Hand-over after the visit to the end-of-line supplier

The customer sells to packaging-machine builders, who will fit our unit into their palletising cells. They want a six-axis arm on a pedestal, with a side-clamp gripper for rows of cartons, 300 a year. Six men per site lift these rows today.

**Goods.** Cartons are 118 mm deep, and 110 wide by 108 high or 117 wide by 143 high. They come wrapped two deep, in rows up to 610 mm long and 6 kg, sometimes mixed. Rows wait on a slatted table, whose slots will be cut to our drawing. They are set down beside standing rows, at most 20 mm apart. An emergency stop of 2 g must not drop one.

**Work.**
- 50 kg at the tool face, gripper included.
- Rows are set down with the tool's centre line 1,200 to 1,850 mm from the arm's vertical axis, undersides 150 to 900 mm above the floor.
- Pallets stand all round: no dead sector.
- Slewing at 110°/s or more, two shifts a day.
- If the control fails at full speed, the three main axes must still be stopped mechanically.

**Site.** Indoors, 5 to 40 °C, cardboard dust. No oil on the goods. The cell gives 400 V three-phase for 16.2 kW of motors, and air at 5 to 6 bar. The control cabinet is a separate order.

**Fits.** Four M30 floor anchors on a 750 mm square; at most 1,000 x 1,000 mm of floor; at most 1,000 kg. Tool face to ISO 9409-1, 100 mm circle, six M8, since some builders will fit their own tools.

**Money.** €24,000 to make, without the cabinet.

**Our side.** We are a machine works with a jobbing foundry. There is no budget for permanent moulds or stamping tools. Two fitters assemble each unit, under a hoist that lifts 500 kg.

**Design reasoning**

**The far, high row**

The hardest place is a row 1,850 mm out with its underside 900 mm up. The row hangs 732 mm below the wrist centre: 205 to the tool face and 527 to the cartons' underside. I take 822 mm for the link arm and 915 mm for the forearm, whose line lies 215 mm above axis 3. Stretched, that is 822 + √(915² + 215²) = 1,762 mm from axis 2, which stands 290 mm ahead of axis 1. At 1,850 mm out the wrist can rise √(1,762² − 1,560²) = 819 mm above the shoulder. With the foot on the floor the shoulder is at 502 mm, and the row gets no higher than 589 mm. A 525 mm pedestal brings that to 1,114 mm.

Axis 2 carries the most. With my mass estimates, and gripper and arm stretched level, it holds 9.81 × (70 × 0.41 + 90 × 0.82 + 40 × 1.5 + 50 × 2.2) ≈ 2,700 N m. A counterbalancing spring would relieve it, but a 325 mm cycloidal reducer is rated at 3,136 N m without one, so the cost aim rules the spring out.

A forked link arm would load its joints evenly, but needs a second bearing at each end and encloses the drives. I choose a single-sided one. It stands about 240 mm to one side, so the 180 kg beyond it twist it with 180 × 9.81 × 0.24 ≈ 420 N m. That asks for a closed box, cast round one core with an 11 mm wall.

**Where the wrist's motors go**

Three 1.5 kW motors weigh 7.2 kg each. At the wrist they would add about 200 N m to axes 2 and 3, and send power cables across axis 4, which turns ±350°. I put them over the elbow and drive through three nested shafts of 42, 28 and 14 mm. The price is six mitre gears with shims, and a coupling of axes 4 to 6 that the controller must correct.

The inner shaft sets a trap. Over its 750 mm span a 14 mm steel shaft whirls at about 3,000 rpm, and at 322°/s on axis 6 it turns at 322 / 6 × 56 = 3,005 rpm. A bronze bush at mid-span, bonded into the middle shaft, is therefore essential.

The forearm is a fixed tube, 114 mm outside and 98 inside, so it can carry the air hose and signal lead on brackets. At 3 g its weakest section, where the bare tube begins, sees 3 × 9.81 × (50 × 1.02 + 35 × 0.4) ≈ 1,900 N m, or 1,900,000 / 66,000 = 29 MPa. The step's 2 mm radius about doubles that locally, to some 58 MPa, against a yield of 165 MPa for sand-cast A356-T6. Fatigue under the daily swings is still to be worked out.

**Drives**

All six are bought servos with brakes and multi-turn encoders, on bought cycloidal reducers whose main bearings carry the next link.

- Axis 1: 28 N m × 140 = 3,920 N m against the reducer's 2,550. With its rotor the stretched arm has an estimated 760 kg m², so the 6,370 N m peak brings it to full speed in 0.27 s.
- Axis 2: 28 × 171 = 4,788 N m, above the reducer's 3,136.
- Axis 3: holds 9.81 × (40 × 0.7 + 50 × 1.35) ≈ 940 N m; rated 1,600.
- Axes 4 and 5: the payload asks 50 × 9.81 × 0.41 = 201 N m; rated 360 and 350.
- Axis 6: a load 100 mm off centre asks 49 N m; rated 245.

**More than a full turn, then a stop**

No dead sector means at least 360°. A fixed stop and a dog, each 28 mm long at 213 mm radius, would cost 15°. So the dog drags a slider, which moves 54 mm either way and gives ±185°, with the stop 2° beyond.

At full speed the stretched arm brings an estimated 1,900 J. Polyurethane takes 6 J/cm³, so that would need 317 cm³ at each end, for which the base has no room. A steel tube of 25 x 2.5 x 42 mm folds at a calculated 74 kN over 27 mm: 2,000 J. Axes 2 and 3 do have room for buffers, good for 930 and 470 J against 870 and 400 J.

**Holding a row**

The clamp cylinder pulls with 530 N at 5 bar. If the wrap is slippery, with friction of 0.15, the two faces hold 159 N. A 6 kg row at 2 g plus its weight asks 177 N. Squeezing alone is not enough in an emergency stop, so a hook swings twelve carrying tines under the row. It needs a second cylinder, but above the pallet it can swing out and up, clear of standing rows. For the last slow descent the clamp has only 59 N to hold. An emergency stop of 2 g asks 177 N there too, so the row slips while the clamp brakes it at (159 − 59) / 6 = 16.7 m/s². From 250 mm/s it slips 250² / 2 × (1 / 16,700 − 1 / 19,600) ≈ 0.3 mm, so the controller limits the descent to that speed.

The moving jaw's pads open to 382 mm for a row 236 mm deep. The frame is two slotted aluminium beams with bolted plates. The gripper comes to 43 kg, which leaves 7 kg for goods.

**Material and process**

At 300 a year and without permanent moulds, the hollow bodies are sand cast and milled. Base, turret and link arm are ductile iron, for stiffness. Elbow housing, forearm and wrist are A356 aluminium, since iron would weigh 2.6 times as much where it costs most torque. Sand casting asks for draft, 3 mm of stock on machined faces, and cores that can be supported and cleaned out.

The pedestal is a box tube between two plates. It needs no pattern, and its top is faced after welding. The drum round the base is rolled 1.5 mm sheet. Spur gears are case-hardened and ground, and run in oil. Lip seals and O-rings close every gear room.

**Cables**

The harness enters through a panel in the base and rises through the hollow first reducer. It lies free over 0.8 m there, so 187° of turn twists it by 234° a metre; the cables are rated for 360. It passes inside the link arm, under lids, to the elbow motors. The panel can be drawn out 200 mm on its service loop.

**Two fitters and a hoist**

The pedestal is welded and anchored first. Turret, first reducer, base and cable sleeve are joined on the floor and lifted on as one group, under 340 kg. Then come the second reducer with its motor, the link arm, the elbow, and the forearm with its shafts fitted. The bare wrist body goes on before reducer 5, so the small mitre gears are meshed in sight. The gripper is built apart and held by four M12 screws.

Two gauge holes across each joint take a pin only at that axis's zero. Crush tubes and buffers are renewed after a crash.

**Against the brief**

- 50 kg at the tool face: not shown yet, since the gripper's 43 kg are an estimate and, with 6 kg of goods, come only 1 kg under the limit. Long steel nut strips in the beams would weigh 1.7 kg and bring these 49 kg to 50.3, so forty single nuts, 0.4 kg, sit in the slots instead. The first gripper must be weighed, and its plates lightened if it is over.
- Placing range: met. At 1,850 mm the limit is 1,114 mm up, against 900; at 1,200 mm and 150 mm up axis 3 folds 131° of its 158°.
- No dead sector: met, 370°.
- Slewing: met, 128°/s against 110, at 2,987 rpm of the motor's 3,000.
- Power: met, 2 × 4.4 + 2.9 + 3 × 1.5 = 16.2 kW.
- Air at 5 to 6 bar: met for the clamp, which is sized at 5; for the hook to be tested, see the emergency stop.
- Floor space and anchors: met, 900 x 900 mm of the 1,000 x 1,000 allowed, on the 750 mm square.
- Mass: 869 kg of the 1,000 by estimate, a row of cartons included, met.
- Tool face: met on bolt circle, threads, 63 mm bore and dowel. The rim is 132 mm across, which the gauge hole needs, but its last 7 mm are turned to the standard's 125 h8, so tools can centre on either.
- Carton sizes and row length: met. With six tines, the inner ones at ±90 mm, and two pads a jaw, a pack one carton wide in the middle would lie between them all. Twelve tines stand 50 mm apart, the outer ones at ±275 under a row that ends at ±305. So any pack, 110 mm wide at least, has two or more under it, with its middle between them. Each jaw has three pads, which reach ±299 with gaps of 2 mm. The table's slots take the tines' pitch.
- Mechanical stops: missed, as they are sized for the moving energy alone. If drive 1 still pushes, its 30 kN add 810 J over the crush tube's 27 mm, more than the tube has to spare. The tubes must fold at 110 kN, which leaves (110 − 30) × 27 = 2,160 J for the arm's estimated 1,900, with dog and slider to match. Axis 2's front buffer has only 60 J to spare, and the leaning arm's weight, some 2,000 N m, adds 94 J in the first 10 mm of squeeze at 213 mm radius, so it falls short even with its drive off. The buffers must be sized again for their drives' push and the arm's weight, or give way to crush tubes where larger ones find no room.
- Emergency stop with a row: to be tested. At 5 bar the hook holds 45 N m; 200 N of goods ask 38 and the hook's own mass, with twelve tines, about 8, so the hook alone would fall just short. But the clamp holds 159 N at the same time, which leaves the tines 41 N of goods: 38 × 41 / 200 + 8 ≈ 16 N m.
- Rows 20 mm apart: met. Pad and jaw take 10 mm. On the short way to its sensor, the carton sensor's lead would bow behind the jaw at 290 mm from the middle, where a full neighbouring row still stands. So it crosses above the rows and comes down through a clip at 335 mm.
- Two shifts, temperature, dust and oil-tightness: to be tested. The reducers' life at two shifts and their tilting moments must first be worked out against their makers' ratings.
- Tooling and hoist: met. Rubber is cut with steel-rule dies at most, and the heaviest lift in assembly is under 340 kg of the hoist's 500. The finished unit, at 863 kg, is beyond the hoist, so it must be moved by a truck or crane rated for it.
- €24,000: not costed; castings, machining and bought drives must be priced before release. Sand castings, the welded pedestal, standard servos and the missing counterbalancer serve it.

Other weak spots: the harness clears the link arm by an estimated 6 mm with the elbow's rear buffer fully pressed (to be worked out again once that buffer is resized), a crush tube can be renewed only with turret and base parted, and some sheet and hole edges are filed by hand.

The model that follows does not yet have the stronger stops: crush tubes, dog and slider for axis 1, and buffers or crush tubes for axes 2 and 3. They must be settled before its release.

design.py (build123d, millimetres) builds the pieces and their assembly, and ends with product, the parts list, where each made piece names the folder of its shop programs. Its other words: bodies: what moves as one, the first standing still; joins: how the copies of a body hold; joints: a tree, each at 0 in the pose drawn; stops: copies that meet at the end of a range; loops: pins that close a linkage; couples: gears, screws, belts and cables; followers: pushed along until they touch; cables: drawn only; order: each copy with the way it comes from, and how far; show: about six seconds of the product at work; stands: false if it is held, hung or bolted down; mounted: what a wall, door or bench holds; pushed: stays until it is moved on; in_place: wound, tied or threaded where it sits; carries: the load of its use; yearly: how many are made in a year; spec: the ratings, loads, sizes and flows of such a product; aside: pushed off its place meanwhile; drives: what moves each axis; tools: tool points with their payload; tolerances: datums, sizes and fits that matter, by piece. Part 1 of 6:

FILE: design.py
"""Six-axis 50 kg arm on a pedestal, with a side-clamp gripper for cartons."""

import functools
import math
from collections import namedtuple

from build123d import *


# ---------------------------------------------------------------- axes and pose
SHOULDER_OUT, SHOULDER_UP = 290, 502  # axis 2 from axis 1 and from the foot's underside
LINK = 822  # axis 2 to axis 3
FOREARM_UP, FOREARM = 215, 915  # axis 3 to the forearm's line, and along it to the wrist centre
FLANGE_OUT = 205  # wrist centre to the tool face
SWIVEL, LEAN, DROOP = -17, 7.5, 27  # turret, link arm from upright, forearm below level
SWIVEL_RANGE, LEAN_RANGE, FOLD_RANGE = 185, (-45, 125), (-120, 158)  # the forearm folds forward from in line with the link arm

# ---------------------------------------------------------------- general
DRAFT = 1.2
STOCK = 3  # on cast faces that are machined
LEAD_IN = 0.5
EDGE_BREAK = 0.3  # off the cut edges that a hand meets: by the chamfer mill, in the tumbler, or with a file where neither reaches
SLIP = 0.04  # comes off a spigot or shaft that slides into its seat
TIGHT, SNUG, EASY = 0.02, 0.01, 0.02  # a bearing's seat is N7, its journal k5, a seat that it slides into G7
PITCH = {3: 0.5, 4: 0.7, 5: 0.8, 6: 1, 8: 1.25, 10: 1.5, 12: 1.75, 16: 2, 20: 2.5}
CLEAR = {3: 3.4, 4: 4.5, 5: 5.5, 6: 6.6, 8: 9, 10: 11, 12: 13.5, 16: 17.5, 20: 22}
HEAD = {3: 5.5, 4: 7, 5: 8.5, 6: 10, 8: 13, 10: 16, 12: 18, 16: 24, 20: 30}  # ISO 4762
SOCKET = {3: 2.5, 4: 3, 5: 4, 6: 5, 8: 6, 10: 8, 12: 10, 16: 14, 20: 17}
KEYWAY = {4: 1.8, 6: 2.8, 10: 3.3}  # DIN 6885: depth in the hub by the key's width
KEY_W, KEY_L, KEY_SEAT, SHORT_KEY_L = 4, 16, 2.5, 12  # keys of the wrist's shafts
PORT_D, PORT_PITCH, PORT_L = 10, 1, 10  # grease and oil ports, for DIN 906 plugs
THIN_CORD, THICK_CORD = 1.5, 3  # O-rings
GLAND = {THIN_CORD: (2, 1.2), THICK_CORD: (4, 2.4)}  # width and depth: a ring is squeezed by a fifth and fills three quarters
RAMP_ANGLE, RAMP_LENGTH = 30, 0.6  # leads a spigot's O-ring into its bore; the length is in cords
GAUGE_D, GAUGE_DEPTH = 6, 8  # two holes across each joint lie in line, and take one pin gauge, only at that axis's zero
TAB_W, TAB_T, TAB_END, TAB_REACH, TAB_PITCH, TAB_SUNK = 20, 8, 8, 66, 16, 3  # on axes 4 and 6 a tab, seated in a slot, carries one hole over the reducer
TAB_SLOT, TAB_PLAY = 19.5, 0.06  # the bar's two edges are ground to fit that slot
GAUGE4_Z, GAUGE5_R, GAUGE6_Z, GAUGE_BOSS_D = 6, 84, 8, 16  # up the wrist ring, out from axis 5, up the tool flange
DOWEL_POSITION = 0.02  # zone of the wrist's dowel holes; each pair is reamed in one set-up on the mill
SEAL_LEAD = 1.6  # length of the 17 degree cone that leads a lip seal on to its track
# Axes 1 to 3 meet their stops 2 degrees past their ranges. Stretched, at top speed and with their rotors they bring 1900, 870 and 400 J.
# A buffer takes 6 J a cm3 once: 930 J on axis 2, 470 J on axis 3. After such a crash it is renewed
Buffer = namedtuple("Buffer", "d h bolt stud")
BUFFER2, BUFFER3, OVERRUN = Buffer(60, 55, 10, 16), Buffer(50, 40, 10, 16), 2
WASHER = {6: (12, 1.6), 8: (16, 1.6), 10: (20, 2)}  # ISO 10673, captive under the heads that bear on cast aluminium

# ---------------------------------------------------------------- pedestal
FLOOR_W, FLOOR_T, FLOOR_CLIP = 900, 25, 45
ANCHOR_SQUARE, ANCHOR_D = 750, 36
COLUMN_W, COLUMN_WALL, COLUMN_R, COLUMN_H = 340, 10, 20, 477
TOP_W, TOP_L, TOP_T, TOP_STOCK = 660, 610, 23, 2  # faced from 25 plate after welding
VENT_D, TOP_ISLAND = 60, 100  # the column's vent, and the square round it where the plate is clamped for facing
PEDESTAL_H = FLOOR_T + COLUMN_H + TOP_T

# ---------------------------------------------------------------- base
FOOT_W, FOOT_T, FOOT_CLIP, FOOT_SEAT = 560, 24, 48, 20
FOOT_SQUARE, FOOT_SPOT_D, FOOT_PIN_OFF = 460, 90, 33
FOOT_PIN_D, FOOT_PIN_L, FOOT_PIN_POSITION = 12, 40, 0.1  # a round and a diamond pin locate the foot; the zone of their holes
DIAMOND_PLAY, DIAMOND_LAND, DIAMOND_ANGLE = 0.1, 2.5, 30  # the diamond's two lands stand across the line between the pins
BASE_H, BASE_D, BASE_WALL, BASE_DECK = 142, 300, 16, 26  # the column under reducer 1
BOX_W, BOX_H, BOX_BACK, BOX_WALL = 286, 278, 327, 12
BOX_SILL, BOX_LINTEL = 20, 228
PANEL_Y, PANEL_W, PANEL_H, PANEL_T, PANEL_Z = -242, 250, 204, 2, 124
FRAME_T, PANEL_LAP, GASKET_T, GASKET_GAP = 14, 13, 6, 4  # the panel closes the wiring space on a foam gasket
BOX_HOLES_Y, BOX_HOLES_Z, LINTEL_HOLE_Z = -310, 138, 252
# Axis 1 turns more than once round: a dog under the turret drags a slider along a slot in the box's roof, and rides over its heel
# to keep it from tipping. At each end lies a crush tube, which bears the drive's 30 kN and folds at 74 kN over 27 mm: 2000 J
SLIDER_Y, SLIDER_L, SLIDER_W, SLIDER_FOOT, SLIDER_SUNK = -213, 56, 25, 28, 44
SLIDER_PLAY = 1.5  # in its slot: 25 plate is rolled up to 1.3 over size (EN 10029 class A)
DOG_L, DOG_R, DOG_LOW, DOG_GAP = 28, 228, 264, 3  # the slider's nose is as long as the dog
CRUSH_D, CRUSH_WALL, CRUSH_L, CRUSH_FOLD, CRUSH_ROOM, CRUSH_SUNK = 25, 2.5, 42, 27, 33, 0.5
SWEEP_R = 194  # kept free for the turret's skirt
WINDOW_W, WINDOW_H, WINDOW_Z = 170, 76, 64  # the tunnel from the box into the column
BAY_W, BAY_TOP, BAY_Y = 208, 130, -162  # its wider mouth behind the sockets
CORE_HOLE_W, CORE_HOLE_L, CORE_HOLE_Y = 120, 34, -202  # the wiring space's core stands through its floor; the pedestal's top closes the hole
DRAIN_D, DRAIN_Z, SUMP_D, SUMP_R = 8, 126, 5, 35.5  # axis 1's oil drains through the deck to a plug behind the drum's right half
DRUM_R, DRUM_T, DRUM_LOW, DRUM_HIGH = 238.5, 1.5, 25, 283
DRUM_END, STRIP_ANGLE, STRIP_W = 38, 41.6, 30  # angles from the box's middle
STRIP_SCREWS = (52, 120, 188, 256)
DRUM_SEAM, STRAP_W, STRAP_T = 0.4, 60, 6  # degrees between the cover's sheets, and the strap behind its halves
DECK_RING = 78  # bore of the O-ring under reducer 1
BASE_STAY_H, BASE_STAY_Z, EARTH_ANGLE, EARTH_Z = 150, 76, -12, 176
SLEEVE_D, SLEEVE_BORE, SLEEVE_TOP, SLEEVE_FLANGE = 60, 52, 304, 4
LINER_BORE, LINER_L, LINER_LIP = 46, 15, 4  # a plastic bush in each end of the sleeve
SOCKET_W, SOCKET_H, SOCKET_HOLES, SOCKET_BACK = 140, 43, (130, 32), 14  # heavy-duty bulkhead housing, size 24B
MODULE_W, MODULE_H = 14.7, 34  # it takes six modules: for each of three motors one of 4 poles for 40 A and one of 12 poles for 10 A
HATCH_W, HATCH_H, HATCH_HOLES, HATCH_GASKET_T, HATCH_GAP = 134, 72, (118, 48), 1.5, 1.25  # carries the backup board
BOARD_W, BOARD_H, BOARD_T, BOARD_HOLES = 100, 56, 1.6, (90, 46)
BOARD_GAP, BOARD_PLUGS_X, CELL_Y, CELL_PEGS = 6, (-29, 29), 10, (46.5, 12)

# ---------------------------------------------------------------- turret
DISC_D, DISC_LOW, DISC_TOP = 500, 288, 308
SKIRT_D, GEAR_ROOF = 380, 292
MOTOR1_BEARING, MOTOR1_TURN, MOTOR1_Z = -31, -45, 332
RING_D, RING_BACK, RING_FRONT, RING_RECESS = 358, -146, 5, 330
MOTOR2_X = -47
WEB_X, WEB_T, WEB_TAIL, WEB_BULGE, WEB_BLEND = -68, 20, -216, 112, 4
PLUG_BOSS_D, PLUG_BOSS_H = 22, 14  # round the grease plugs in the ring's floor
RIB_T, RIB_TOE, RIBS_Y = 14, 70, (122, 174, 222)
CHIN_BACK, CHIN_FRONT, CHIN_OUT = -100, 36, 70  # carries the ring where it overhangs the disc
DISC_PADS, PAD_HOLES = ((163, 43, 90), (211, 36, 90), (-184, -90, 0), (-205, 27, 90)), 36  # x, y, direction
# Rubber-lined clips, half a millimetre or more under their bundles of 34.5, 28 and 26; the wrist's ring only guides
Clip = namedtuple("Clip", "d off")
BASE_BAND, TRUNK_BAND, RIB_BAND, HOSE_RING = Clip(34, 27), Clip(27, 24), Clip(25, 36), Clip(42, 36)
CLIP_POST_H, SHORT_POST_H = 30, 12
WELL_R, WELL_OFF = 44, 10  # the cable well lies off centre, away from the seat of motor 1

# ---------------------------------------------------------------- link arm
HUB2_R, HUB3_R, HUB2_X, HUB3_X = 130, 116, -150, -172
LINK_PARTING, LINK_WALL = -218, 11
LINK_WIDTHS = ((121, 190, 500), (91, 440, 1000), (89, 620, 700))  # half width, height, radius
LINK_INNER = ((-150, 200, 90), (-178, 340, 700), (-187, 500, 900), (-187, 640, 60), (-176, 700, 60))  # x, height, radius
LINK_OUTER = ((-250, 960), (-270, 780, 900), (-310, 520, 1500), (-322, 250, 1500), (-312, -150))
HUB2_SEAT, HUB3_SEAT, HUB_MOUTH = -200, -204, 172  # under the bolts' heads
LID2_X, LID3_X, LID_D, LID_T, LID_CIRCLE, LID_HOLE = -310, -250, 204, 2, 188, 34
LUG_W, LUG_LOW, LUG_HIGH, LUG_X = 70, 190, 226, -88
STOP2_X, STOP2_R, FLANK_X, FLANK_Y, FLANK_Z = -115, 213, -186, 123, 135  # the lug meets the front buffer, the arm's flank the rear one
STOP3_X, STOP3_R, ELBOW_LUG_W, ELBOW_LUG_H, ELBOW_LUG_X = -128, 163, 44, 42, -106  # a lug under axis 3 meets the elbow's buffers

# ---------------------------------------------------------------- elbow and forearm
MOTOR3_X = -15
ELBOW_D, ELBOW_SHROUD_D, ELBOW_BACK, ELBOW_FRONT = 270, 254, -168, -66
CASE_REAR, CASE_FRONT, CASE_PLATE, CASE_WALL = 82, 190, 16, 9  # the wrist motors' gear case
CASE_R, LOBE_R, CASE_MOUTH, PINION_HOLE = 96, 67, 146, 92
UPPER_MOTOR_X = 69
PILOT_RIM_D, SPOT_FACE_D = 122, 22  # motor 6 sits on a rim round its O-ring, and on a spot-faced boss at each lower screw
TOP_PAD_THREAD = 9  # the top pad's open holes end short of the oil
CHEEK_X, STAY_Y, STAY_Z, STAY_FOOT, STAY_H, STAY_T, STAY_L = -100, 180, 168, 40, 70, 6, 40  # the harness stay
STAY_REACH = 60  # its foot runs on past the web, and holds the harness clear of the link arm until a buffer is fully pressed
TUBE_D, TUBE_BORE, SLEEVE_END, NOSE_START, NOSE_D, NOSE_END = 114, 98, 303, 583, 149, 650
TUBE_FLANGE_D, TUBE_FLANGE_T, TUBE_CIRCLE = 190, 16, 168
GATE_STUB = 18  # of the ingate, left on the gear case's flange and faced off with it
TUBE_BOLT_COUNT, CASE_RIM, CASE_BOSS_D, CASE_BOSS_H = 12, 32, 18, 7  # rim and bosses keep the gear case's tapped holes blind
BRACKETS_Y, BRACKET_SEAT, BRACKET_L, BRACKET_W, BRACKET_T = (318, 535), 62, 76, 12, 12
RING4_D, RING4_T, NECK_FLANGE_T = 134, 16, 24
NECK_FLANGE_D, NECK_CIRCLE, NECK_PITCH, NECK_PIN_ANGLE = 132, 118, 12.5, 20  # five screws above the wrist's head and five below, where a driver passes
RING4_RING, RING4_SEAL, RING4_SINK, RING4_PILOT = 50, 14, 8.5, 6  # O-ring's bore, lip seal's floor, bolts' counterbore, pilot
# A wall with a lip seal closes reducer 4's grease room. Grease goes in at the nose, through the reducer, and out at the wrist ring
NOSE_WALL_Y, NOSE_WALL_T, OUTLET_D, OUTLET_ANGLE = 592, 11, 4, 150

# ---------------------------------------------------------------- wrist
NECK_BORE, NECK_ROOM, NECK_SPACER_D, NECK_SPACER_WALL, SNAP_RING_FACE = 58, 57, 55, 4, 2.5
SPACER_PILOT_D, SPACER_PILOT_L = 48, 10  # centres the neck spacer on the wrist ring
NECK_PAD_Y, NECK_PAD_D, NECK_PAD_H = -120, 34, 4
SNAP_GROOVE_D, SNAP_RING_T = 49.7, 1.1
SHIM = 0.5  # a pack behind each mitre gear, picked in steps of 0.02, sets its contact and backlash
NECK_PLAY = 0.03  # the pack under the neck spacer is picked to leave this, so that only the flange is drawn tight
WEAR_SLEEVE_D, WEAR_SLEEVE_BORE, WEAR_SLEEVE_L = 40.6, 39.92, 13  # under the trunnion's seal
COVER_RING_R, TRUNNION_SEAL_D, CHEEK_SINK = 54, 47, 5
NECK_D, WRIST_HEAD_D, WRIST_HEAD_X, WRIST_ROOM = 80, 100, 56, 62
BLOCK_W, BLOCK_REAR, BLOCK_FRONT, BLOCK_R = 140, 79, 150, 26
CHEEK_R, CHEEK_IN, CHEEK_OUT = 65, 60, 84  # the gear cheek
COVER_STEP, COVER_TOP, COVER_TOP_R, COVER_ROOM_R, COVER_FALL = 110, 122, 54, 48.5, 3  # the cover's top falls away from a ridge
COVER_SEAM = 1  # the seam that stands on that ridge
DRIVE_R, DRIVE_IN, DRIVE_OUT, CAP_R, CAP_H = 87, -70, -116, 72, 10  # the round cheek and its cap
CROSS_IN, CROSS_OUT = 38, 78  # the cross shafts' bearings lie between these
TOOL_D, TOOL_CIRCLE, TOOL_BORE, TOOL_PIN = 132, 100, 63, 8  # ISO 9409-1-100-6-M8
TOOL_END_D, TOOL_END_L = 125, 7  # h8, for tools that centre on the outside; the rim behind it has room for the gauge hole

# ---------------------------------------------------------------- motors
Motor = namedtuple("Motor", "frame length circle bolt spigot pilot shaft reach key flange plug")
MAIN_MOTOR = Motor(180, 325, 200, 12, 114.3, 4, 35, 79, 10, 18, 195)
ELBOW_MOTOR = MAIN_MOTOR._replace(length=285)
WRIST_MOTOR = Motor(130, 210, 145, 8, 110, 6, 22, 42, 6, 12, 115)
MOTOR_SHOULDER = 5  # of the shaft, in front of the flange
SHAFT_UNDER = 0.01  # the shaft's end is ground to h6
MOTOR_RIB, MOTOR_FLUTE = 10, 4  # a flute sets off a rib at each edge of the case's four flats
SHAFT_END_GAP = 2  # between a motor's shaft and the floor of the reducer's input bore

# ---------------------------------------------------------------- cycloidal reducers
# z = 0 is the case flange's seat; the spigot lies below it, the output's face at z = out.
Reducer = namedtuple("Reducer", "d flange spigot sunk nose front circle bolt bolts out_d out out_circle out_bolt out_bolts bore ratio")
REDUCER1 = Reducer(370, 26, 320, 12, 320, 88, 346, 12, 12, 280, 102, 200, 16, 8, 72, 60)
REDUCER2 = Reducer(325, 24, 280, 30, 280, 38, 303, 12, 16, 200, 62, 140, 16, 10, 58, 171)
REDUCER3 = Reducer(238, 20, 194, 44, 194, 38, 217, 10, 12, 160, 52, 126, 12, 10, 58, 125)
REDUCER4 = Reducer(150, 28, 112, 24, 144, 46, 129, 6, 12, 104, 52, 78, 8, 12, 54, 59)
REDUCER5 = Reducer(150, 28, 112, 4, 144, 42, 129, 6, 12, 104, 47, 78, 8, 12, 40, 59)
REDUCER6 = Reducer(140, 20, 104, 22, 136, 30, 121, 6, 8, 96, 35, 80, 6, 12, 30, 56)
REDUCER1_Z, REDUCER2_X, REDUCER3_X, REDUCER5_X = 238, -108, -130, -56

# ---------------------------------------------------------------- gears and shafts
# The teeth start at z = 0 and the hub stands on them.
Gear = namedtuple("Gear", "module teeth width hub length bore key backlash", defaults=(0.05,))
# The pinions' H6 bores slide on to the motors' h6 shafts by hand, up to the shoulder, which spares the motors' bearings; key and set screw hold them.
PINION1 = Gear(2.5, 24, 26, 52, 73, MAIN_MOTOR.shaft, 10)
CENTRE_GEAR = Gear(2.5, 56, 22, 0, 0, 64, 0)
PINION4 = Gear(2, 40, 16, 40, 80, WRIST_MOTOR.shaft, 6)
PINION5 = PINION4._replace(length=54)
PINION6 = Gear(2, 21, 14, 35, 37, WRIST_MOTOR.shaft, 6)
WHEEL4 = Gear(2, 68, 14, 58, 29, 40, 4)
WHEEL5 = Gear(2, 68, 13, 42, 25, 25, 4)
WHEEL6 = Gear(2, 28, 12, 28, 24, 12, 4)
CROSS_GEAR = Gear(2, 44, 12, 28, 24, 12, 4)
BIG_MITRE = Gear(2, 24, 8, 40, 50, 25, 4, 0.05)  # mitre gears: z = 0 is the cones' apex, length the mounting distance
LONG_MITRE = BIG_MITRE._replace(length=60)  # holds the inner shaft's front bearing
SMALL_MITRE = Gear(1.5, 20, 7, 23, 30, 12, 4, 0.04)
WHEEL6_Y, WHEEL5_Y, WHEEL4_Y = 124, 127, 152  # the wheels' plain faces
OUTER_D, OUTER_BORE, MIDDLE_D, MIDDLE_BORE, INNER_D = 42, 32, 28, 16, 14
STEADY_L, STEADY_PLAY, STEADY_BOND = 20, 0.08, 0.2  # a bush at mid-span puts the inner shaft's whirling speed above twice its top speed
OUTER_TRACK_D, OUTER_SEAL_D, OUTER_SEAL_W, OUTER_SEAL_DEPTH = 41.85, 50, 7, 15  # a lip seal on each of the three shafts keeps the oil in the gear case
MIDDLE_TRACK_D, MIDDLE_SEAL_D, MIDDLE_SEAL_W, MIDDLE_SEAL_DEPTH = 27.85, 35, 4, 5
INNER_SEAL_W, INNER_SEAL_DEPTH, TRACK_L = 3, 3.5, 12
BEARING_FLOAT = 0.8  # at the middle shaft's rear bearing, for the forearm's growth with heat
OUTER_FLOAT = 1  # between the outer shaft's front shoulder and reducer 4's input, so that only the rear bearing places it
BEARINGS = {"6801": (12, 21, 5), "6001": (12, 28, 8), "6905": (25, 42, 9), "6205": (25, 52, 15), "6808": (40, 52, 7)}
SET_SCREW, SET_BACK = 5, 6.5  # in every gear's hub, square to the key

# ---------------------------------------------------------------- gripper: z = 0 is the tool face
ADAPTER_W, ADAPTER_R, ADAPTER_T, ADAPTER_CIRCLE, PLUG_D = 290, 30, 12, 210, 40
SPACER_SQUARE, SPACER_D, SPACER_H = 220, 70, 22
SPACER_CIRCLE, SPACER_HOLE = 46, 16  # six holes save weight
PLATE_T, DECK_T, END_PLATE_T, JAW_T = 10, 8, 8, 6
PAD_W, PAD_H, PAD_T, PAD_R, DEEP_PAD_X, DEEP_PAD_Z = 198, 70, 4, 5, 200, -455  # three pads on each jaw reach every pack
SHOE_X, SHOE_TOP, SHOE_LEG, SHOE_OUT, SHOE_T, SHOE_BEND = 200, -335, 36, 50, 4, 6  # brings the moving jaw's pads down to the low cartons
DECK_W, DECK_NEAR, DECK_FAR, DECK_HOLES_X, DECK_HOLES_Y = 480, -175, 285, 44, (215, 255, 295)
DECK_NOSE, DECK_NOSE_W = 338, 120
DECK_WINDOW, END_WINDOW = (30, 140, 180), (-80, 130, 50)  # middle, width, height: they save weight
BEAM_X, BEAM_W, BEAM_H, BEAM_L, BEAM_CORES = 220, 40, 60, 760, 24
SLOT_W, SLOT_LIP, NUT_W, NUT_L, NUT_T = 8.2, 3, 14, 15, 6
CROSS_PLATE_W, REAR_PLATE_W, END_PLATE_TOP, END_PLATE_LOW = 100, 40, -8, -120
CROSS_SPARES_X, CROSS_SPARES_Y, REAR_SPARES_X = (-56, -8), -290, 40
RAIL_L, RAIL_W, RAIL_H, RAIL_PITCH, RAIL_SINK = 560, 20, 17.5, 60, 8.5  # profile rail, size 20
RUNNER_H, RUNNER_W, RUNNER_L, RUNNER_HOLES = 30, 44, 92, (32, 50)
RISER_W, RISER_H, RISER_L, RISER_Y, POST_Y = 45, 30, 100, -312, 275
LIGHTENING_D = 25  # through risers and posts
CARRIAGE_W, CARRIAGE_NEAR, GUSSETS_X, GUSSET_H = 576, -362, (70, 283), 66
NEAR_JAW_Y, NEAR_JAW_GAP, NEAR_JAW_END, NEAR_JAW_LOW = -250, 74, 405, -400
DEEP_JAW_Y, DEEP_JAW_END, DEEP_JAW_LOW, JAW_SHOULDER = 196, 390, -523, -225
KNEE_T, KNEE_TOP, KNEE_LOW, KNEE_SCREWS = 20, -138, -275, (-183, -217, -251)
SPARE_HOLES_X, SPARE_HOLES_Z = 29, (-321, -372)
STROKE, CYLINDER_Y, CYLINDER_Z, CYLINDER_L, CYLINDER_W, CYLINDER_HOLES = 200, -72, -118, 305, 54, 38  # ISO 15552, bore 40
LUG_FOOT, LUG_H = 50, 60  # the angle on the piston rod
ROD_THREAD, BACK_NUT_T, ROD_WASHER_T = 40, 6, 2.5  # the lug is held between two nuts and two washers
HANGER_W, HANGER_T, HANGER_SCREWS, ROD_OUT = 64, 12, 40, 30
HOOK_Y, HOOK_Z, HOOK_X, HOOK_END = 262, -295, 370, 382
HOOK_D, HOOK_WALL, BUSH_WALL, BUSH_L, BAR_D, HOOK_ARM_T = 30, 2.5, 2, 16, 16, 6
HOOK_PLAY = 0.1  # comes off the tube's two ends, which run in the bushes
BAR_Y, TINE_Z, TINE_D, TINES_X, END_TINE_X, TINE_L, END_TINE_L = 222, -532, 10, (25, 75, 125, 175, 225, 275), 378, 190, 105  # two tines or more under any pack
CRANK_X, CRANK_R, CRANK_T, CRANK_ANGLE, HOOK_STROKE, CLEVIS_OUT = -122, 92, 8, 2, 160, 34  # the hook's cylinder hangs under the deck
ROD_NOTCH_W, ROD_NOTCH_LOW = 30, -232  # its rod passes through the deep jaw's top edge
HOOK_BORE, HOOK_BODY_W, HOOK_BODY_L, HOOK_ROD_D, HOOK_ROD_OUT, HOOK_CAP = 50, 65.5, HOOK_STROKE + 45, 16, 8, 16  # ISO 21287
SWIVEL_L, SWIVEL_W, SWIVEL_R, CLEVIS_T, FORK_L, FORK_SLOT = 27, 32, 13, 4, 60, 40  # the cylinder's swivel flange MP4, its foot and its fork
Pivot = namedtuple("Pivot", "d grip groove clip")  # a headed pin and its DIN 6799 clip
FOOT_PIVOT, FORK_PIVOT = Pivot(12, 40.6, 9, 1.1), Pivot(10, 20.4, 8, 1)
CARTON_L, SMALL_CARTON, LARGE_CARTON, SMALL_PACK_X = 118, (110, 108), (117, 143), 247


# ================================================================ places and patterns
WAYS = {"+X": (1, 0, 0), "-X": (-1, 0, 0), "+Y": (0, 1, 0), "-Y": (0, -1, 0), "+Z": (0, 0, 1), "-Z": (0, 0, -1)}
FLIP = Rot(180, 0, 0)
UP = (Align.CENTER, Align.CENTER, Align.MIN)
DOWN = (Align.CENTER, Align.CENTER, Align.MAX)


def at(x=0, y=0, z=0, way="+Z"):
    """A place on a face that looks the given way."""
    return Plane((x, y, z), x_dir=(0, 1, 0) if way[1] == "X" else (1, 0, 0), z_dir=WAYS[way]).location


def circle_of(place, d, count, start=None):
    first = 180 / count if start is None else start
    return [place * Rot(0, 0, first + 360 * k / count) * Pos(d / 2, 0) for k in range(count)]


def square_of(place, w, h=None):
    return [place * Pos(i * w / 2, j * (h or w) / 2) for i in (-1, 1) for j in (-1, 1)]


def raised(places, height):
    return [place * Pos(0, 0, height) for place in places]


def spot(frame, *point):
    return list((frame * Pos(*point or (0, 0, 0))).position)


def heading(frame, *way):
    return list(((frame * Pos(*way)).position - frame.position).normalized())


def centres(a, b):
    return a.module * (a.teeth + b.teeth) / 2


def taper_of(height):
    return height * math.tan(math.radians(DRAFT))


def slid(d):
    """The size of a spigot that slides into a seat of d."""
    return d - (SLIP if d < 140 else 3 * SLIP)


def race(bearing, sliding=False):
    """Diameter and depth of a bearing's seat."""
    _, outside, width = BEARINGS[bearing]
    return outside + (EASY if sliding else -TIGHT if outside > 30 else -TIGHT / 2), width


def case_bolts(r, seat):
    return circle_of(seat, r.circle, r.bolts)


def output_bolts(r, seat):
    return circle_of(seat * Pos(0, 0, r.out), r.out_circle, r.out_bolts)


# Seats of the reducers and motors, each in its link's own frame; a motor's body lies along +z, its plug toward +y.
SEAT1 = at(0, 0, REDUCER1_Z, "-Z")
SEAT2 = at(REDUCER2_X, SHOULDER_OUT, SHOULDER_UP, "-X")
SEAT3 = at(REDUCER3_X, 0, 0, "-X")
SEAT4 = at(0, NOSE_END, 0, "+Y")
SEAT5 = at(REDUCER5_X, 0, 0, "-X")
SEAT6 = at(0, BLOCK_FRONT, 0, "+Y")
UPPER_MOTOR_Z = math.sqrt(centres(PINION4, WHEEL4) ** 2 - UPPER_MOTOR_X**2)
MOTOR1 = Rot(0, 0, MOTOR1_BEARING) * Pos(centres(PINION1, CENTRE_GEAR), 0, MOTOR1_Z) * Rot(0, 0, MOTOR1_TURN - MOTOR1_BEARING)
MOTOR2 = at(MOTOR2_X, SHOULDER_OUT, SHOULDER_UP, "+X") * Rot(0, 0, 90)
MOTOR3 = at(MOTOR3_X, 0, 0, "+X") * Rot(0, 0, 90)
MOTOR4 = at(-UPPER_MOTOR_X, CASE_REAR, FOREARM_UP + UPPER_MOTOR_Z, "-Y") * Rot(0, 0, 90)
MOTOR5 = at(UPPER_MOTOR_X, CASE_REAR, FOREARM_UP + UPPER_MOTOR_Z, "-Y") * Rot(0, 0, -90)
MOTOR6 = at(0, CASE_REAR, FOREARM_UP - centres(PINION6, WHEEL6), "-Y") * Rot(0, 0, -90)
CROSS_Y = centres(CROSS_GEAR, CROSS_GEAR)


# ================================================================ features
Cut = namedtuple("Cut", "kind places d depth above more", defaults=(0, None))
CUTS = []  # the table of holes, seats and faces, filled as the pieces are built


def outline(points, plane=Plane.XY):
    """A closed sketch through (x, y) or (x, y, corner radius)."""
    with BuildSketch(plane) as sketch:
        Polygon(*[p[:2] for p in points], align=None)
        for p in points:
            if len(p) > 2:
                fillet(sketch.vertices().sort_by_distance((*p[:2], 0))[0], p[2])
    return sketch.sketch


def rounded(place, w, h, r):
    with BuildSketch(Plane(place)) as sketch:
        RectangleRounded(w, h, r)
    return sketch.sketch


def clipped(w, h, clip):
    x, y = w / 2, h / 2
    return [(x, clip - y), (x, y - clip), (x - clip, y), (clip - x, y), (-x, y - clip), (-x, clip - y), (clip - x, -y), (x - clip, -y)]


def revolved(points, place=Location(), mode=Mode.ADD):
    """The half section (r, z) revolved about the place's z axis."""
    revolve(outline(points, Plane(place * Plane.XZ.location)), Axis.Z.located(place), mode=mode)


def rod(places, d, z0, z1, mode=Mode.ADD):
    with Locations(*raised(places, (z0 + z1) / 2)):
        Cylinder(d / 2, abs(z1 - z0), mode=mode)


def block(x0, x1, y0, y1, z0, z1, mode=Mode.ADD):
    with Locations(((x0 + x1) / 2, (y0 + y1) / 2, (z0 + z1) / 2)):
        Box(abs(x1 - x0), abs(y1 - y0), abs(z1 - z0), mode=mode)


def steps(start, *lengths, bore=False):
    """(r, z) along diameters given as (d, z of its end), with a lead-in on every corner that stands out."""
    way, points = -1 if bore else 1, []
    for k, (d, end) in enumerate(lengths):
        free = [not 0 <= n < len(lengths) or way * (d - lengths[n][0]) > 2 * LEAD_IN for n in (k - 1, k + 1)]
        points += [(d / 2 - way * LEAD_IN, start), (d / 2, start + LEAD_IN)] if free[0] else [(d / 2, start)]
        points += [(d / 2, end - LEAD_IN), (d / 2 - way * LEAD_IN, end)] if free[1] else [(d / 2, end)]
        start = end
    return points


def turned(outside, inside=()):
    """A round body about z from its outside and its bore, both from the low end up."""
    revolved([*outside, *(inside[::-1] or [(0, outside[-1][1]), (0, outside[0][1])])])
    CUTS.append(Cut("turn", [], 0, 0, 0, (outside, inside)))


def drill(places, d, depth):
    rod(places, d, -depth, 0, Mode.SUBTRACT)
    CUTS.append(Cut("drill", places, d, depth))


def ream(places, d, depth, through=True):
    rod(places, d, -depth, 0, Mode.SUBTRACT)
    if not through:
        rod(places, d - 0.2, -depth - 1, 0, Mode.SUBTRACT)
    CUTS.append(Cut("ream", places, d, depth, 0, through))


def tap(places, d, depth, through=False):
    rod(places, d, -depth, 0, Mode.SUBTRACT)
    if not through:
        rod(places, d - PITCH[d], -depth - 2 * PITCH[d], 0, Mode.SUBTRACT)
    CUTS.append(Cut("tap", places, d, depth, 0, through))


def port(places, depth):
    """A grease or oil port, tapped right through the wall."""
    rod(places, PORT_D, -depth, 0, Mode.SUBTRACT)
    CUTS.append(Cut("port", places, PORT_D, depth))


def passage(place, d, depth):
    """A drilled oil way that ends in the drill's point."""
    revolved([(0, 0), (d / 2, 0), (d / 2, -depth), (0, -depth - 0.3 * d)], place, Mode.SUBTRACT)
    CUTS.append(Cut("passage", [place], d, depth))


def duct(place, d, length):
    """A port for a plug, and the passage of ten diameters at most that leads on from it."""
    core, drilled = PORT_D - PORT_PITCH, max(PORT_L + 2 * PORT_PITCH, length - 10 * d)
    revolved([(0, 0), (PORT_D / 2, 0), (PORT_D / 2, -PORT_L), (core / 2, -PORT_L), (core / 2, -drilled), (0, -drilled - 0.3 * core)], place, Mode.SUBTRACT)
    CUTS.append(Cut("duct", [place], core, drilled))
    passage(place * Pos(0, 0, -drilled), d, length - drilled)


def recess(places, d, depth=0, above=STOCK + 1):
    """A counterbore, or without depth a spot face."""
    rod(places, d, -depth, above, Mode.SUBTRACT)
    CUTS.append(Cut("recess", places, d, depth, above))


def spot_face(places, d):
    """A boss that is faced with a long flat drill, where a mill's holder has no room."""
    rod(places, d, 0, STOCK + 1, Mode.SUBTRACT)
    CUTS.append(Cut("spot_face", places, d, 0))


def seat(place, d, depth, ramp=None):
    """An H7 bore with its lead-in, or with a ramp of the given length for an O-ring."""
    wide, long = (ramp * math.tan(math.radians(RAMP_ANGLE)), ramp) if ramp else (LEAD_IN, LEAD_IN)
    revolved([(0, 0), (d / 2 + wide, 0), (d / 2, -long), (d / 2, -depth), (0, -depth)], place, Mode.SUBTRACT)
    CUTS.append(Cut("seat", [place], d, depth, 0, ramp))


def sealed_seat(place, d, depth):
    """An H7 bore, counterbored for the O-ring on the pilot that enters it."""
    wide, deep = GLAND[THIN_CORD]
    recess([place], d + 2 * wide, deep, 0)
    seat(place * Pos(0, 0, -deep), d, depth - deep)


def ring_bed(bore):
    """Diameter and depth of the counterbore that holds a face O-ring by its outside."""
    return bore + 2 * THICK_CORD, GLAND[THICK_CORD][1]


def bedded(cord=THIN_CORD):
    """An O-ring's place under the face that it seals."""
    return Pos(0, 0, -GLAND[cord][1] / 2)


def back_face(place, thickness, d, around):
    """The far side of a flange, cut from its rim in to d for the screws' heads."""
    revolved([(d / 2, -thickness), (around / 2 + 1, -thickness), (around / 2 + 1, -thickness - STOCK - 1), (d / 2, -thickness - STOCK - 1)], place, Mode.SUBTRACT)
    CUTS.append(Cut("back_face", [place], d, thickness, 0, around))


def spigot(place, d, depth, around):
    """A pilot that is left standing, with its lead-in, and the shoulder round it."""
    revolved([(d / 2 - LEAD_IN, 0), (around / 2, 0), (around / 2, -depth), (d / 2, -depth), (d / 2, -LEAD_IN)], place, Mode.SUBTRACT)
    CUTS.append(Cut("spigot", [place], d, depth, 0, around))


def skim(place, w, h, above=STOCK + 1):
    """A face that is milled right across."""
    with Locations(place):
        Box(w, h, above, align=UP, mode=Mode.SUBTRACT)
    CUTS.append(Cut("skim", [place], w, 0, above, h))


def slot(place, w, length, depth):
    """A milled slot with round ends, along the place's y axis."""
    with BuildSketch(Plane(place)) as sketch:
        SlotOverall(length, w, rotation=90)
    extrude(sketch.sketch, -depth, mode=Mode.SUBTRACT)
    CUTS.append(Cut("slot", [place], w, depth, 0, length))


def counterbore(places, size, sink, depth):
    recess(places, HEAD[size] + 1, sink, 0)
    drill(places, CLEAR[size], depth)


def reducer_seat(r, place, thread=None):
    seat(place, r.spigot, r.sunk + 1, RAMP_LENGTH * cord_of(r))
    tap(case_bolts(r, place), r.bolt, thread or 2 * r.bolt + 3)


def gauge_holes(*places):
    ream(places, GAUGE_D, GAUGE_DEPTH, through=False)
    rod(places, GAUGE_D, -GAUGE_DEPTH - LEAD_IN, 0, Mode.SUBTRACT)  # the reamer's lead
    with Locations(*raised(places, -GAUGE_DEPTH - 1)):  # the drill's point
        Cone(0, GAUGE_D / 2 - 0.1, 0.3 * GAUGE_D, align=DOWN, mode=Mode.SUBTRACT)


TAB_SCREWS = [Pos(0, -TAB_REACH - k * TAB_PITCH) for k in (0, 1)]
TAB_FOOT, TAB_FOOT_L = Pos(0, -TAB_REACH - TAB_PITCH / 2, TAB_SUNK), TAB_PITCH + 2 * TAB_END


def tab_pad(place):
    extrude(rounded(place * TAB_FOOT * Pos(0, 0, -10), TAB_W + 12, TAB_FOOT_L, 3), 10, taper=3)


def tab_seat(place):
    slot(place * TAB_FOOT, TAB_SLOT, TAB_FOOT_L + TAB_W + 2, TAB_SUNK)
    tap([place * p for p in TAB_SCREWS], 5, 10)


def make_gauge_tab():
    with BuildPart() as tab:  # its gauge hole is the z axis
        half = (TAB_SLOT - TAB_PLAY) / 2
        block(-half, half, -TAB_REACH - TAB_PITCH - TAB_END, TAB_END, 0, TAB_T)
        drill(raised(TAB_SCREWS, TAB_T), CLEAR[5], TAB_T)
        ream([at(z=TAB_T)], GAUGE_D, TAB_T)
    return tab.part


def motor_seat(m, place, depth, thread):
    sealed_seat(place, m.spigot, depth)
    tap(circle_of(place, m.circle, 4), m.bolt, thread)


# ================================================================ pedestal
FOOT_BOLTS = circle_of(at(z=FOOT_SEAT), FOOT_SQUARE * math.sqrt(2), 4)
FOOT_PINS = [bolt * Pos(0, FOOT_PIN_OFF) for bolt in FOOT_BOLTS[1::2]]
DIAMOND_PIN = FOOT_PINS[0] * Rot(0, 0, math.degrees(math.atan2(FOOT_PIN_OFF, FOOT_SQUARE / math.sqrt(2))))
FOOT_JACKS = [bolt * Pos(0, -FOOT_PIN_OFF) for bolt in FOOT_BOLTS[1::2]]


def make_floor_plate():
    with BuildPart() as plate:
        with BuildSketch():
            Polygon(*clipped(FLOOR_W, FLOOR_W, FLOOR_CLIP), align=None)
            with GridLocations(ANCHOR_SQUARE, ANCHOR_SQUARE, 2, 2):
                Circle(ANCHOR_D / 2, mode=Mode.SUBTRACT)
        extrude(amount=FLOOR_T)
    return plate.part


def make_column():
    with BuildPart() as column:
        with BuildSketch():
            RectangleRounded(COLUMN_W, COLUMN_W, COLUMN_R)
            RectangleRounded(COLUMN_W - 2 * COLUMN_WALL, COLUMN_W - 2 * COLUMN_WALL, COLUMN_R - COLUMN_WALL, mode=Mode.SUBTRACT)
        extrude(amount=COLUMN_H)
    return column.part


def top_plate_blank():
    with BuildPart() as plate:
        with BuildSketch():
            RectangleRounded(TOP_W, TOP_L, 3)
            Circle(VENT_D / 2, mode=Mode.SUBTRACT)
        extrude(amount=TOP_T + TOP_STOCK)
    return plate.part


def make_top_plate():
    with BuildPart() as plate:
        add(top_plate_blank())
        wide, long = TOP_W + 24, TOP_L + 24
        for side in (-1, 1):
            skim(at(0, side * (long + TOP_ISLAND) / 4, TOP_T), wide, (long - TOP_ISLAND) / 2, TOP_STOCK)
            skim(at(side * (wide + TOP_ISLAND) / 4, 0, TOP_T), (wide - TOP_ISLAND) / 2, TOP_ISLAND + 30, TOP_STOCK)
        tap(raised(FOOT_BOLTS, TOP_T - FOOT_SEAT), 20, TOP_T, through=True)
        ream(raised(FOOT_PINS, TOP_T - FOOT_SEAT), FOOT_PIN_D, TOP_T)
    return plate.part


# ================================================================ base
PANEL = at(0, PANEL_Y, PANEL_Z, "-Y")
PANEL_SCREWS = [Pos(i * (PANEL_W - PANEL_LAP) / 2, j * (PANEL_H - PANEL_LAP) / 2) for i in (-1, 0, 1) for j in (-1, 0, 1) if i or j]
PANEL_FRAME = PANEL * Pos(0, 0, -GASKET_GAP)
STRIPS = [Rot(0, 0, side * STRIP_ANGLE) for side in (-1, 1)]
DRUM_SCREWS = [strip * at(0, -DRUM_R, z, "-Y") for strip in STRIPS for z in STRIP_SCREWS]
SLEEVE_SEAT = at(0, 0, BASE_H - BASE_DECK, "-Z")
SLEEVE_SCREWS = circle_of(Location(), 78, 4)
DECK_SEAT = at(z=REDUCER1_Z - REDUCER1.out)
BASE_STAY = at(SOCKET_W / 2, PANEL_Y, BASE_STAY_Z, "+Y") * Rot(0, 0, -90)  # on the panel's back: it comes out with the sockets
STAY_SCREWS = [Pos(side * 10, 26) for side in (-1, 1)]
SLIDER = at(0, SLIDER_Y, BOX_H - SLIDER_SUNK)
SLIDER_TRAVEL = round(-SLIDER_Y * math.sin(math.radians(SWIVEL_RANGE + OVERRUN - 180)) + DOG_L)
CRUSH_X = SLIDER_TRAVEL + SLIDER_L / 2
RACE_L = 2 * (SLIDER_TRAVEL + CRUSH_FOLD) + DOG_L  # the nose runs free until a tube is fully folded
CRUSH_TUBES = [SLIDER * at(side * CRUSH_X, 0, CRUSH_D / 2 - CRUSH_SUNK, way) for side, way in ((-1, "-X"), (1, "+X"))]
BASE_DRAIN = at(BASE_D / 2 + 0.5, 0, DRAIN_Z, "+X")
GAUGE1 = Pos(-50, -235)
EARTH = Rot(0, 0, EARTH_ANGLE) * at(0, -SWEEP_R - 10, EARTH_Z, "-Y")


def base_body():
    """Foot, column and connector box as cast."""
    with BuildPart() as body:
        front, rear = -156, -BOX_BACK - taper_of(BOX_H) / 2
        extrude(rounded(at(0, (front + rear) / 2, -STOCK), BOX_W, front - rear, 10), BOX_H + STOCK, taper=DRAFT)
        fillet(body.edges().group_by(Axis.Z)[-1], 3.5)
        for strip in STRIPS:  # ears that the drum cover is screwed to
            ear = [(SWEEP_R + 12, 0), (DRUM_R, 0), (DRUM_R, STRIP_SCREWS[-1] + 14, 3), (SWEEP_R + 20, STRIP_SCREWS[-1] + 14, 3)]
            revolve(outline(ear, Plane(strip * Rot(0, 0, -98) * Plane.XZ.location)), Axis.Z, 16)
        groove, low = DOG_R + DOG_GAP, DOG_LOW - DOG_GAP
        revolved([(0, 0), (SWEEP_R - 4, 0), (SWEEP_R, low), (groove, low, 2), (groove + 0.5, BOX_H + 1), (0, BOX_H + 1)], mode=Mode.SUBTRACT)
        extrude(outline([(*p, 12) for p in clipped(FOOT_W, FOOT_W, FOOT_CLIP)], Plane.XY.offset(-STOCK)), FOOT_T + STOCK, taper=DRAFT)
        revolved([(0, 0), (BASE_D / 2 + 14, 0), (BASE_D / 2 + 14, FOOT_T), (BASE_D / 2 + 3, FOOT_T, 8), (BASE_D / 2, BASE_H + STOCK), (0, BASE_H + STOCK)])
        extrude(rounded(at(0, -160, 0), WINDOW_W + 2 * BOX_WALL + 6, 110, 6), BAY_TOP + 10, taper=DRAFT)  # tunnel for the harness
        extrude(rounded(at(0, BAY_Y + BOX_WALL - 30, 0), BAY_W + 2 * BOX_WALL, 60, 6), BAY_TOP + 10, taper=DRAFT)
    return body.part


def base_room():
    with BuildPart() as room:
        wide, frame = BOX_W - 2 * BOX_WALL - 8, PANEL_Y + GASKET_GAP
        for front, back, high in ((-172, frame + FRAME_T, BOX_H - SLIDER_SUNK - 10), (frame, BOX_WALL + 3 - BOX_BACK, BOX_H - BOX_WALL), (frame, -BOX_BACK - 30, BOX_LINTEL)):
            extrude(rounded(at(0, front, (BOX_SILL + high) / 2, "-Y"), wide, high - BOX_SILL, 5), front - back)
        extrude(rounded(PANEL_FRAME, PANEL_W - 2 * PANEL_LAP, PANEL_H - 2 * PANEL_LAP, 8), -FRAME_T)
        rod([Location()], 2 * (SWEEP_R + 10), 0, BOX_H, Mode.SUBTRACT)
        inner, roof = BASE_D / 2 - BASE_WALL, BASE_H - BASE_DECK - STOCK
        revolved([(0, -STOCK), (inner + 4, -STOCK), (inner, roof, 10), (27, roof), (26, BASE_H + STOCK), (0, BASE_H + STOCK)])
        extrude(rounded(at(0, -60, WINDOW_Z, "-Y"), WINDOW_W, WINDOW_H, 16), 160)
        sill = WINDOW_Z - WINDOW_H / 2
        extrude(rounded(at(0, BAY_Y, (sill + BAY_TOP) / 2, "-Y"), BAY_W, BAY_TOP - sill, 12), BAY_Y - frame - FRAME_T)
        extrude(rounded(at(0, CORE_HOLE_Y, -STOCK), CORE_HOLE_W, CORE_HOLE_L, 12), sill + STOCK + 1)
        extrude(rounded(at(0, -266, -STOCK), 22, 48, 10), BOX_SILL + 5)  # slot in the sill; it ends before the panel
    return room.part


def stop_race():
    """The slider's slot as cast, with a socket under the roof for each crush tube."""
    with BuildPart() as race:
        extrude(rounded(SLIDER * Pos(0, 0, STOCK), RACE_L, SLIDER_W - 2 * STOCK, 3), SLIDER_SUNK)
        for tube in CRUSH_TUBES:
            extrude(rounded(Pos(0, 0, (CRUSH_ROOM - CRUSH_D) / 2) * tube * Pos(0, 0, CRUSH_L), CRUSH_ROOM, CRUSH_ROOM, 3), -CRUSH_L - 6)
    return race.part


def base_casting():
    with BuildPart() as casting:
        add(base_body())
        add(base_room(), mode=Mode.SUBTRACT)
        add(stop_race(), mode=Mode.SUBTRACT)
    return casting.part


def make_base():
    r, top = REDUCER1, at(z=BASE_H)
    with BuildPart() as base:
        add(base_casting())
        skim(at(0, (FOOT_W / 2 - BOX_BACK) / 2, 0, "-Z"), FOOT_W + 10, FOOT_W / 2 + BOX_BACK + 16)
        recess([SLEEVE_SEAT], r.out_circle + 30)
        sealed_seat(SLEEVE_SEAT, SLEEVE_D, BASE_DECK + STOCK + 1)
        tap([SLEEVE_SEAT * p for p in SLEEVE_SCREWS], 5, 10)
        recess([top], BASE_D + 6)
        seat(top, r.out_d, BASE_H - REDUCER1_Z + r.out)
        recess([DECK_SEAT], *ring_bed(DECK_RING), 0)
        duct(BASE_DRAIN, DRAIN_D, BASE_DRAIN.position.X - SUMP_R)
        sump = DECK_SEAT * Pos(SUMP_R, 0, -ring_bed(DECK_RING)[1])
        passage(sump, SUMP_D, sump.position.Z - DRAIN_Z)
        drill([p * FLIP for p in output_bolts(r, SEAT1)], CLEAR[r.out_bolt], BASE_DECK)
        recess(FOOT_BOLTS, FOOT_SPOT_D, above=FOOT_T - FOOT_SEAT + 1)
        drill(FOOT_BOLTS, CLEAR[20], FOOT_SEAT)
        ream(FOOT_PINS, FOOT_PIN_D, FOOT_SEAT)
        tap(FOOT_JACKS, 12, FOOT_SEAT, through=True)
        tap(DRUM_SCREWS, 5, 11)
        tap([EARTH], 6, 14, through=True)
        tap([PANEL_FRAME * p for p in PANEL_SCREWS], 5, FRAME_T, through=True)
        tap([at(side * BOX_W / 2, BOX_HOLES_Y, BOX_HOLES_Z, way) for side, way in ((-1, "-X"), (1, "+X"))] + [at(0, -BOX_BACK, LINTEL_HOLE_Z, "-Y")], 5, BOX_WALL + 4, through=True)
        slot(SLIDER * Pos(0, 0, SLIDER_SUNK) * Rot(0, 0, 90), SLIDER_W + SLIDER_PLAY, RACE_L + SLIDER_W + SLIDER_PLAY, SLIDER_SUNK)
        gauge_holes(GAUGE1 * at(z=BOX_H))
    return base.part

def make_stop_slider():
    with BuildPart() as slider:
        height = DISC_LOW - BOX_H + SLIDER_SUNK - 2
        half = [(SLIDER_L / 2, 0, 1), (SLIDER_L / 2, SLIDER_FOOT, 1), (DOG_L / 2, SLIDER_FOOT, 2), (DOG_L / 2, height, 1.5)]
        extrude(outline(mirrored(half)), SLIDER_W)
    return slider.part


def make_crush_tube():
    return ring(CRUSH_D, CRUSH_D - 2 * CRUSH_WALL, 0, CRUSH_L)


def rolled(r, t, sweep, low, high, holes):
    """Sheet rolled round the z axis, symmetric about +y."""
    with BuildPart() as sheet:
        revolve(outline([(r, low), (r + t, low), (r + t, high), (r, high)], Plane(Rot(0, 0, 90 - sweep / 2) * Plane.XZ.location)), Axis.Z, sweep)
        if holes:
            rod(holes, CLEAR[5], -1, 5, Mode.SUBTRACT)
    return sheet.part


def screw_rows(*angles):
    return [Rot(0, 0, angle) * at(0, DRUM_R, z, "+Y") for angle in angles for z in STRIP_SCREWS]


DRUM_SWEEP, SIDE_SWEEP, DRUM_EDGE = 90 - DRUM_SEAM, 90 - DRUM_END - DRUM_SEAM / 2, STRIP_ANGLE - DRUM_END
DRUM_HALVES = [Location(), Pos(0, 0, DRUM_LOW + DRUM_HIGH) * Rot(0, 180, 0)]  # each is two sheets, spot-welded to a strap behind their seam
STRAP_SCREWS = screw_rows(DRUM_EDGE + DRUM_SEAM / 2, -DRUM_EDGE - DRUM_SEAM / 2)
DRUM_SHEET = (DRUM_R, DRUM_T, DRUM_SWEEP, DRUM_LOW, DRUM_HIGH, screw_rows(DRUM_EDGE - DRUM_SWEEP / 2))
SIDE_SHEET = (DRUM_R, DRUM_T, SIDE_SWEEP, DRUM_LOW, DRUM_HIGH, screw_rows(SIDE_SWEEP / 2 - DRUM_EDGE))
SEAM_SHEET = (DRUM_R - DRUM_T, DRUM_T, math.degrees(STRAP_W / DRUM_R), DRUM_LOW + 3, DRUM_HIGH - 3, [])
STRAP_SHEET = (DRUM_R - STRAP_T, STRAP_T, math.degrees(STRAP_W / DRUM_R), DRUM_LOW + 3, DRUM_HIGH - 3, [])
STRIP_SHEET = (DRUM_R + DRUM_T, DRUM_T, math.degrees(STRIP_W / DRUM_R), DRUM_LOW + 3, DRUM_HIGH - 3, screw_rows(0))


def make_drum_cover():
    return rolled(*DRUM_SHEET)


def make_side_cover():
    return rolled(*SIDE_SHEET)


def make_seam_strap():
    return rolled(*SEAM_SHEET)


def make_cover_strip():
    return rolled(*STRIP_SHEET)


def make_cover_strap():
    with BuildPart() as strap:
        add(rolled(*STRAP_SHEET))
        tap(STRAP_SCREWS, 5, STRAP_T + 0.5, through=True)
    return strap.part


SLEEVE_L = SLEEVE_TOP - BASE_H + BASE_DECK


def make_cable_sleeve():
    with BuildPart() as sleeve:
        turned(steps(-SLEEVE_FLANGE, (92, 0), (SLEEVE_D - SLIP, SLEEVE_L)), steps(-SLEEVE_FLANGE, (SLEEVE_BORE, SLEEVE_L), bore=True))
        drill(SLEEVE_SCREWS, CLEAR[5], SLEEVE_FLANGE)
    return sleeve.part


def make_sleeve_bush():
    with BuildPart() as bush:
        bore, fit, lip = LINER_BORE / 2, SLEEVE_BORE / 2 + TIGHT, SLEEVE_D / 2 - 0.5
        revolved([(bore, -LINER_L, 2), (fit - LEAD_IN, -LINER_L), (fit, 2 - LINER_L), (fit, 0), (lip, 0), (lip, LINER_LIP, 1), (bore, LINER_LIP, 5)])
    return bush.part


# The panel stands back inside the open box
SOCKETS = [Pos(0, y) for y in (-66, -9)]
SOCKET_SCREWS = [p for socket in SOCKETS for p in square_of(socket, *SOCKET_HOLES)]
AIR_INLET, SIGNAL_INLET, PANEL_EARTH = Pos(-96, -70), Pos(-96, -42), Pos(92, 40)
HATCH_WINDOW = Pos(0, 53)
HATCH = HATCH_WINDOW * Pos(0, 0, PANEL_T + HATCH_GAP)
HATCH_SCREWS = square_of(HATCH_WINDOW, *HATCH_HOLES)
BOARD = HATCH * FLIP
BOARD_POSTS = square_of(BOARD, *BOARD_HOLES)


def make_connector_panel():
    with BuildPart() as panel:
        with BuildSketch():
            RectangleRounded(PANEL_W, PANEL_H, 5)
            with Locations(*SOCKETS):
                RectangleRounded(SOCKET_W - 28, SOCKET_H - 8, 2, mode=Mode.SUBTRACT)
            with Locations(HATCH_WINDOW):
                RectangleRounded(BOARD_W + 4, BOARD_H + 4, 2, mode=Mode.SUBTRACT)
        extrude(amount=PANEL_T)
        drill(raised(PANEL_SCREWS, PANEL_T), CLEAR[5], PANEL_T)
        drill(raised([AIR_INLET, SIGNAL_INLET], PANEL_T), 16.2, PANEL_T)
        drill([PANEL.inverse() * BASE_STAY * p for p in STAY_SCREWS], CLEAR[6], PANEL_T)
        drill(raised([PANEL_EARTH], PANEL_T), CLEAR[6], PANEL_T)
        drill(raised(SOCKET_SCREWS + HATCH_SCREWS, PANEL_T), 5.4, PANEL_T)  # for M4 clinch nuts
    return panel.part


def make_cell_hatch():
    with BuildPart() as hatch:
        extrude(rounded(Location(), HATCH_W, HATCH_H, 5), PANEL_T)
        drill(square_of(FLIP, *HATCH_HOLES), CLEAR[4], PANEL_T)
        drill(square_of(FLIP, *BOARD_HOLES), 4.2, PANEL_T)  # for the standoffs
    return hatch.part


def make_hatch_gasket():
    with BuildPart() as gasket:
        with BuildSketch():
            RectangleRounded(HATCH_W, HATCH_H, 5)
            RectangleRounded(BOARD_W + 4, BOARD_H + 4, 2, mode=Mode.SUBTRACT)
            with GridLocations(*HATCH_HOLES, 2, 2):
                Circle(CLEAR[4] / 2, mode=Mode.SUBTRACT)
        extrude(amount=HATCH_GASKET_T)
    return gasket.part


def make_panel_gasket():
    with BuildPart() as gasket:
        with BuildSketch():
            RectangleRounded(PANEL_W, PANEL_H, 5)
            RectangleRounded(PANEL_W - 2 * PANEL_LAP, PANEL_H - 2 * PANEL_LAP, 8, mode=Mode.SUBTRACT)
            with Locations(*PANEL_SCREWS):
                Circle(CLEAR[5] / 2, mode=Mode.SUBTRACT)
        extrude(amount=GASKET_T)
    return gasket.part


def make_motor_socket():
    with BuildPart() as socket:
        extrude(rounded(Location(), SOCKET_W, SOCKET_H, 4), 4)
        extrude(rounded(Location(), SOCKET_W - 20, SOCKET_H, 5), 28)
        extrude(rounded(at(z=14), SOCKET_W - 27, SOCKET_H - 7, 3), 14, mode=Mode.SUBTRACT)
        extrude(rounded(Location(), SOCKET_W - 30, MODULE_H, 2), -SOCKET_BACK)
        with BuildSketch(Plane.XY.offset(14)):
            with GridLocations(MODULE_W, 1, 6, 1):
                Rectangle(MODULE_W - 0.5, MODULE_H)
            for side, d, grid in ((-1, 5, (1, 8.2, 1, 4)), (1, 3, (6, 5, 2, 6))):  # power contacts, signal contacts
                with Locations(*[((2 * k + side / 2) * MODULE_W, 0) for k in (-1, 0, 1)]), GridLocations(*grid):
                    Circle(d / 2, mode=Mode.SUBTRACT)
        extrude(amount=10)
        rod(square_of(Location(), *SOCKET_HOLES), CLEAR[4], 0, 4, Mode.SUBTRACT)
    return socket.part


def bulkhead(bore, out):
    """An M16 x 1.5 body that passes through a panel, its hexagon on z = 0."""
    with BuildPart() as body:
        with BuildSketch():
            RegularPolygon(11, 6)
        extrude(amount=5)
        rod([Location()], 16, -14, 0)
        rod([Location()], 12, 5, out)
        rod([Location()], bore, 6, out, Mode.SUBTRACT)
    return body.part


def make_air_inlet():
    return bulkhead(8, 14)


def make_signal_socket():
    return bulkhead(9.5, 17)


def make_clinch_nut():
    with BuildPart() as nut:
        revolved([(2, -0.9), (2.7, -0.9), (2.7, 0), (3.95, 0), (3.95, 2), (2, 2)])
    return nut.part


def make_earth_lug():
    with BuildPart() as lug:
        rod([Location()], 12, 0, 1)
        block(0, 14, -2.4, 2.4, 0, 1)
        rod([at(0, 0, 2.9, "+X")], 5.6, 12, 26.5)
        rod([Location()], 6.4, 0, 1, Mode.SUBTRACT)
    return lug.part


def make_backup_board():
    with BuildPart() as board:
        with BuildSketch():
            Rectangle(BOARD_W, BOARD_H)
            with GridLocations(*BOARD_HOLES, 2, 2):
                Circle(1.6, mode=Mode.SUBTRACT)
            with Locations(*[(side * CELL_PEGS[0] / 2, -CELL_Y - side * CELL_PEGS[1] / 2) for side in (-1, 1)]):  # for the cell's holder
                Circle(1.3, mode=Mode.SUBTRACT)
        extrude(amount=BOARD_T)
    return board.part


# ================================================================ turret
RING = at(0, SHOULDER_OUT, SHOULDER_UP, "+X")
RING_FLOOR = MOTOR2_X - 3
DISC_PLUGS = [at(98, 98, DISC_TOP), at(-128, -44, DISC_TOP)]
TURRET_EARTH = at(DISC_PADS[2][0] + PAD_HOLES / 2, DISC_PADS[2][1], DISC_TOP + 5)
RING_PLUGS = [RING * Pos(0, side * 120, RING_FLOOR + PLUG_BOSS_H) for side in (-1, 1)]
RIB_CLIP = at(30, RIBS_Y[0] - RIB_T / 2, 368, "-Y") * Rot(0, 0, 180)  # holds the cables of motors 1 and 2
LEANED = [Pos(0, SHOULDER_OUT, SHOULDER_UP) * Rot(-end - side * OVERRUN, 0, 0) for side, end in zip((-1, 1), LEAN_RANGE)]
TURRET_BUFFERS = [LEANED[0] * at(FLANK_X, -FLANK_Y - BUFFER2.h, FLANK_Z, "+Y"), LEANED[1] * at(STOP2_X, LUG_W / 2 + BUFFER2.h, STOP2_R, "-Y")]
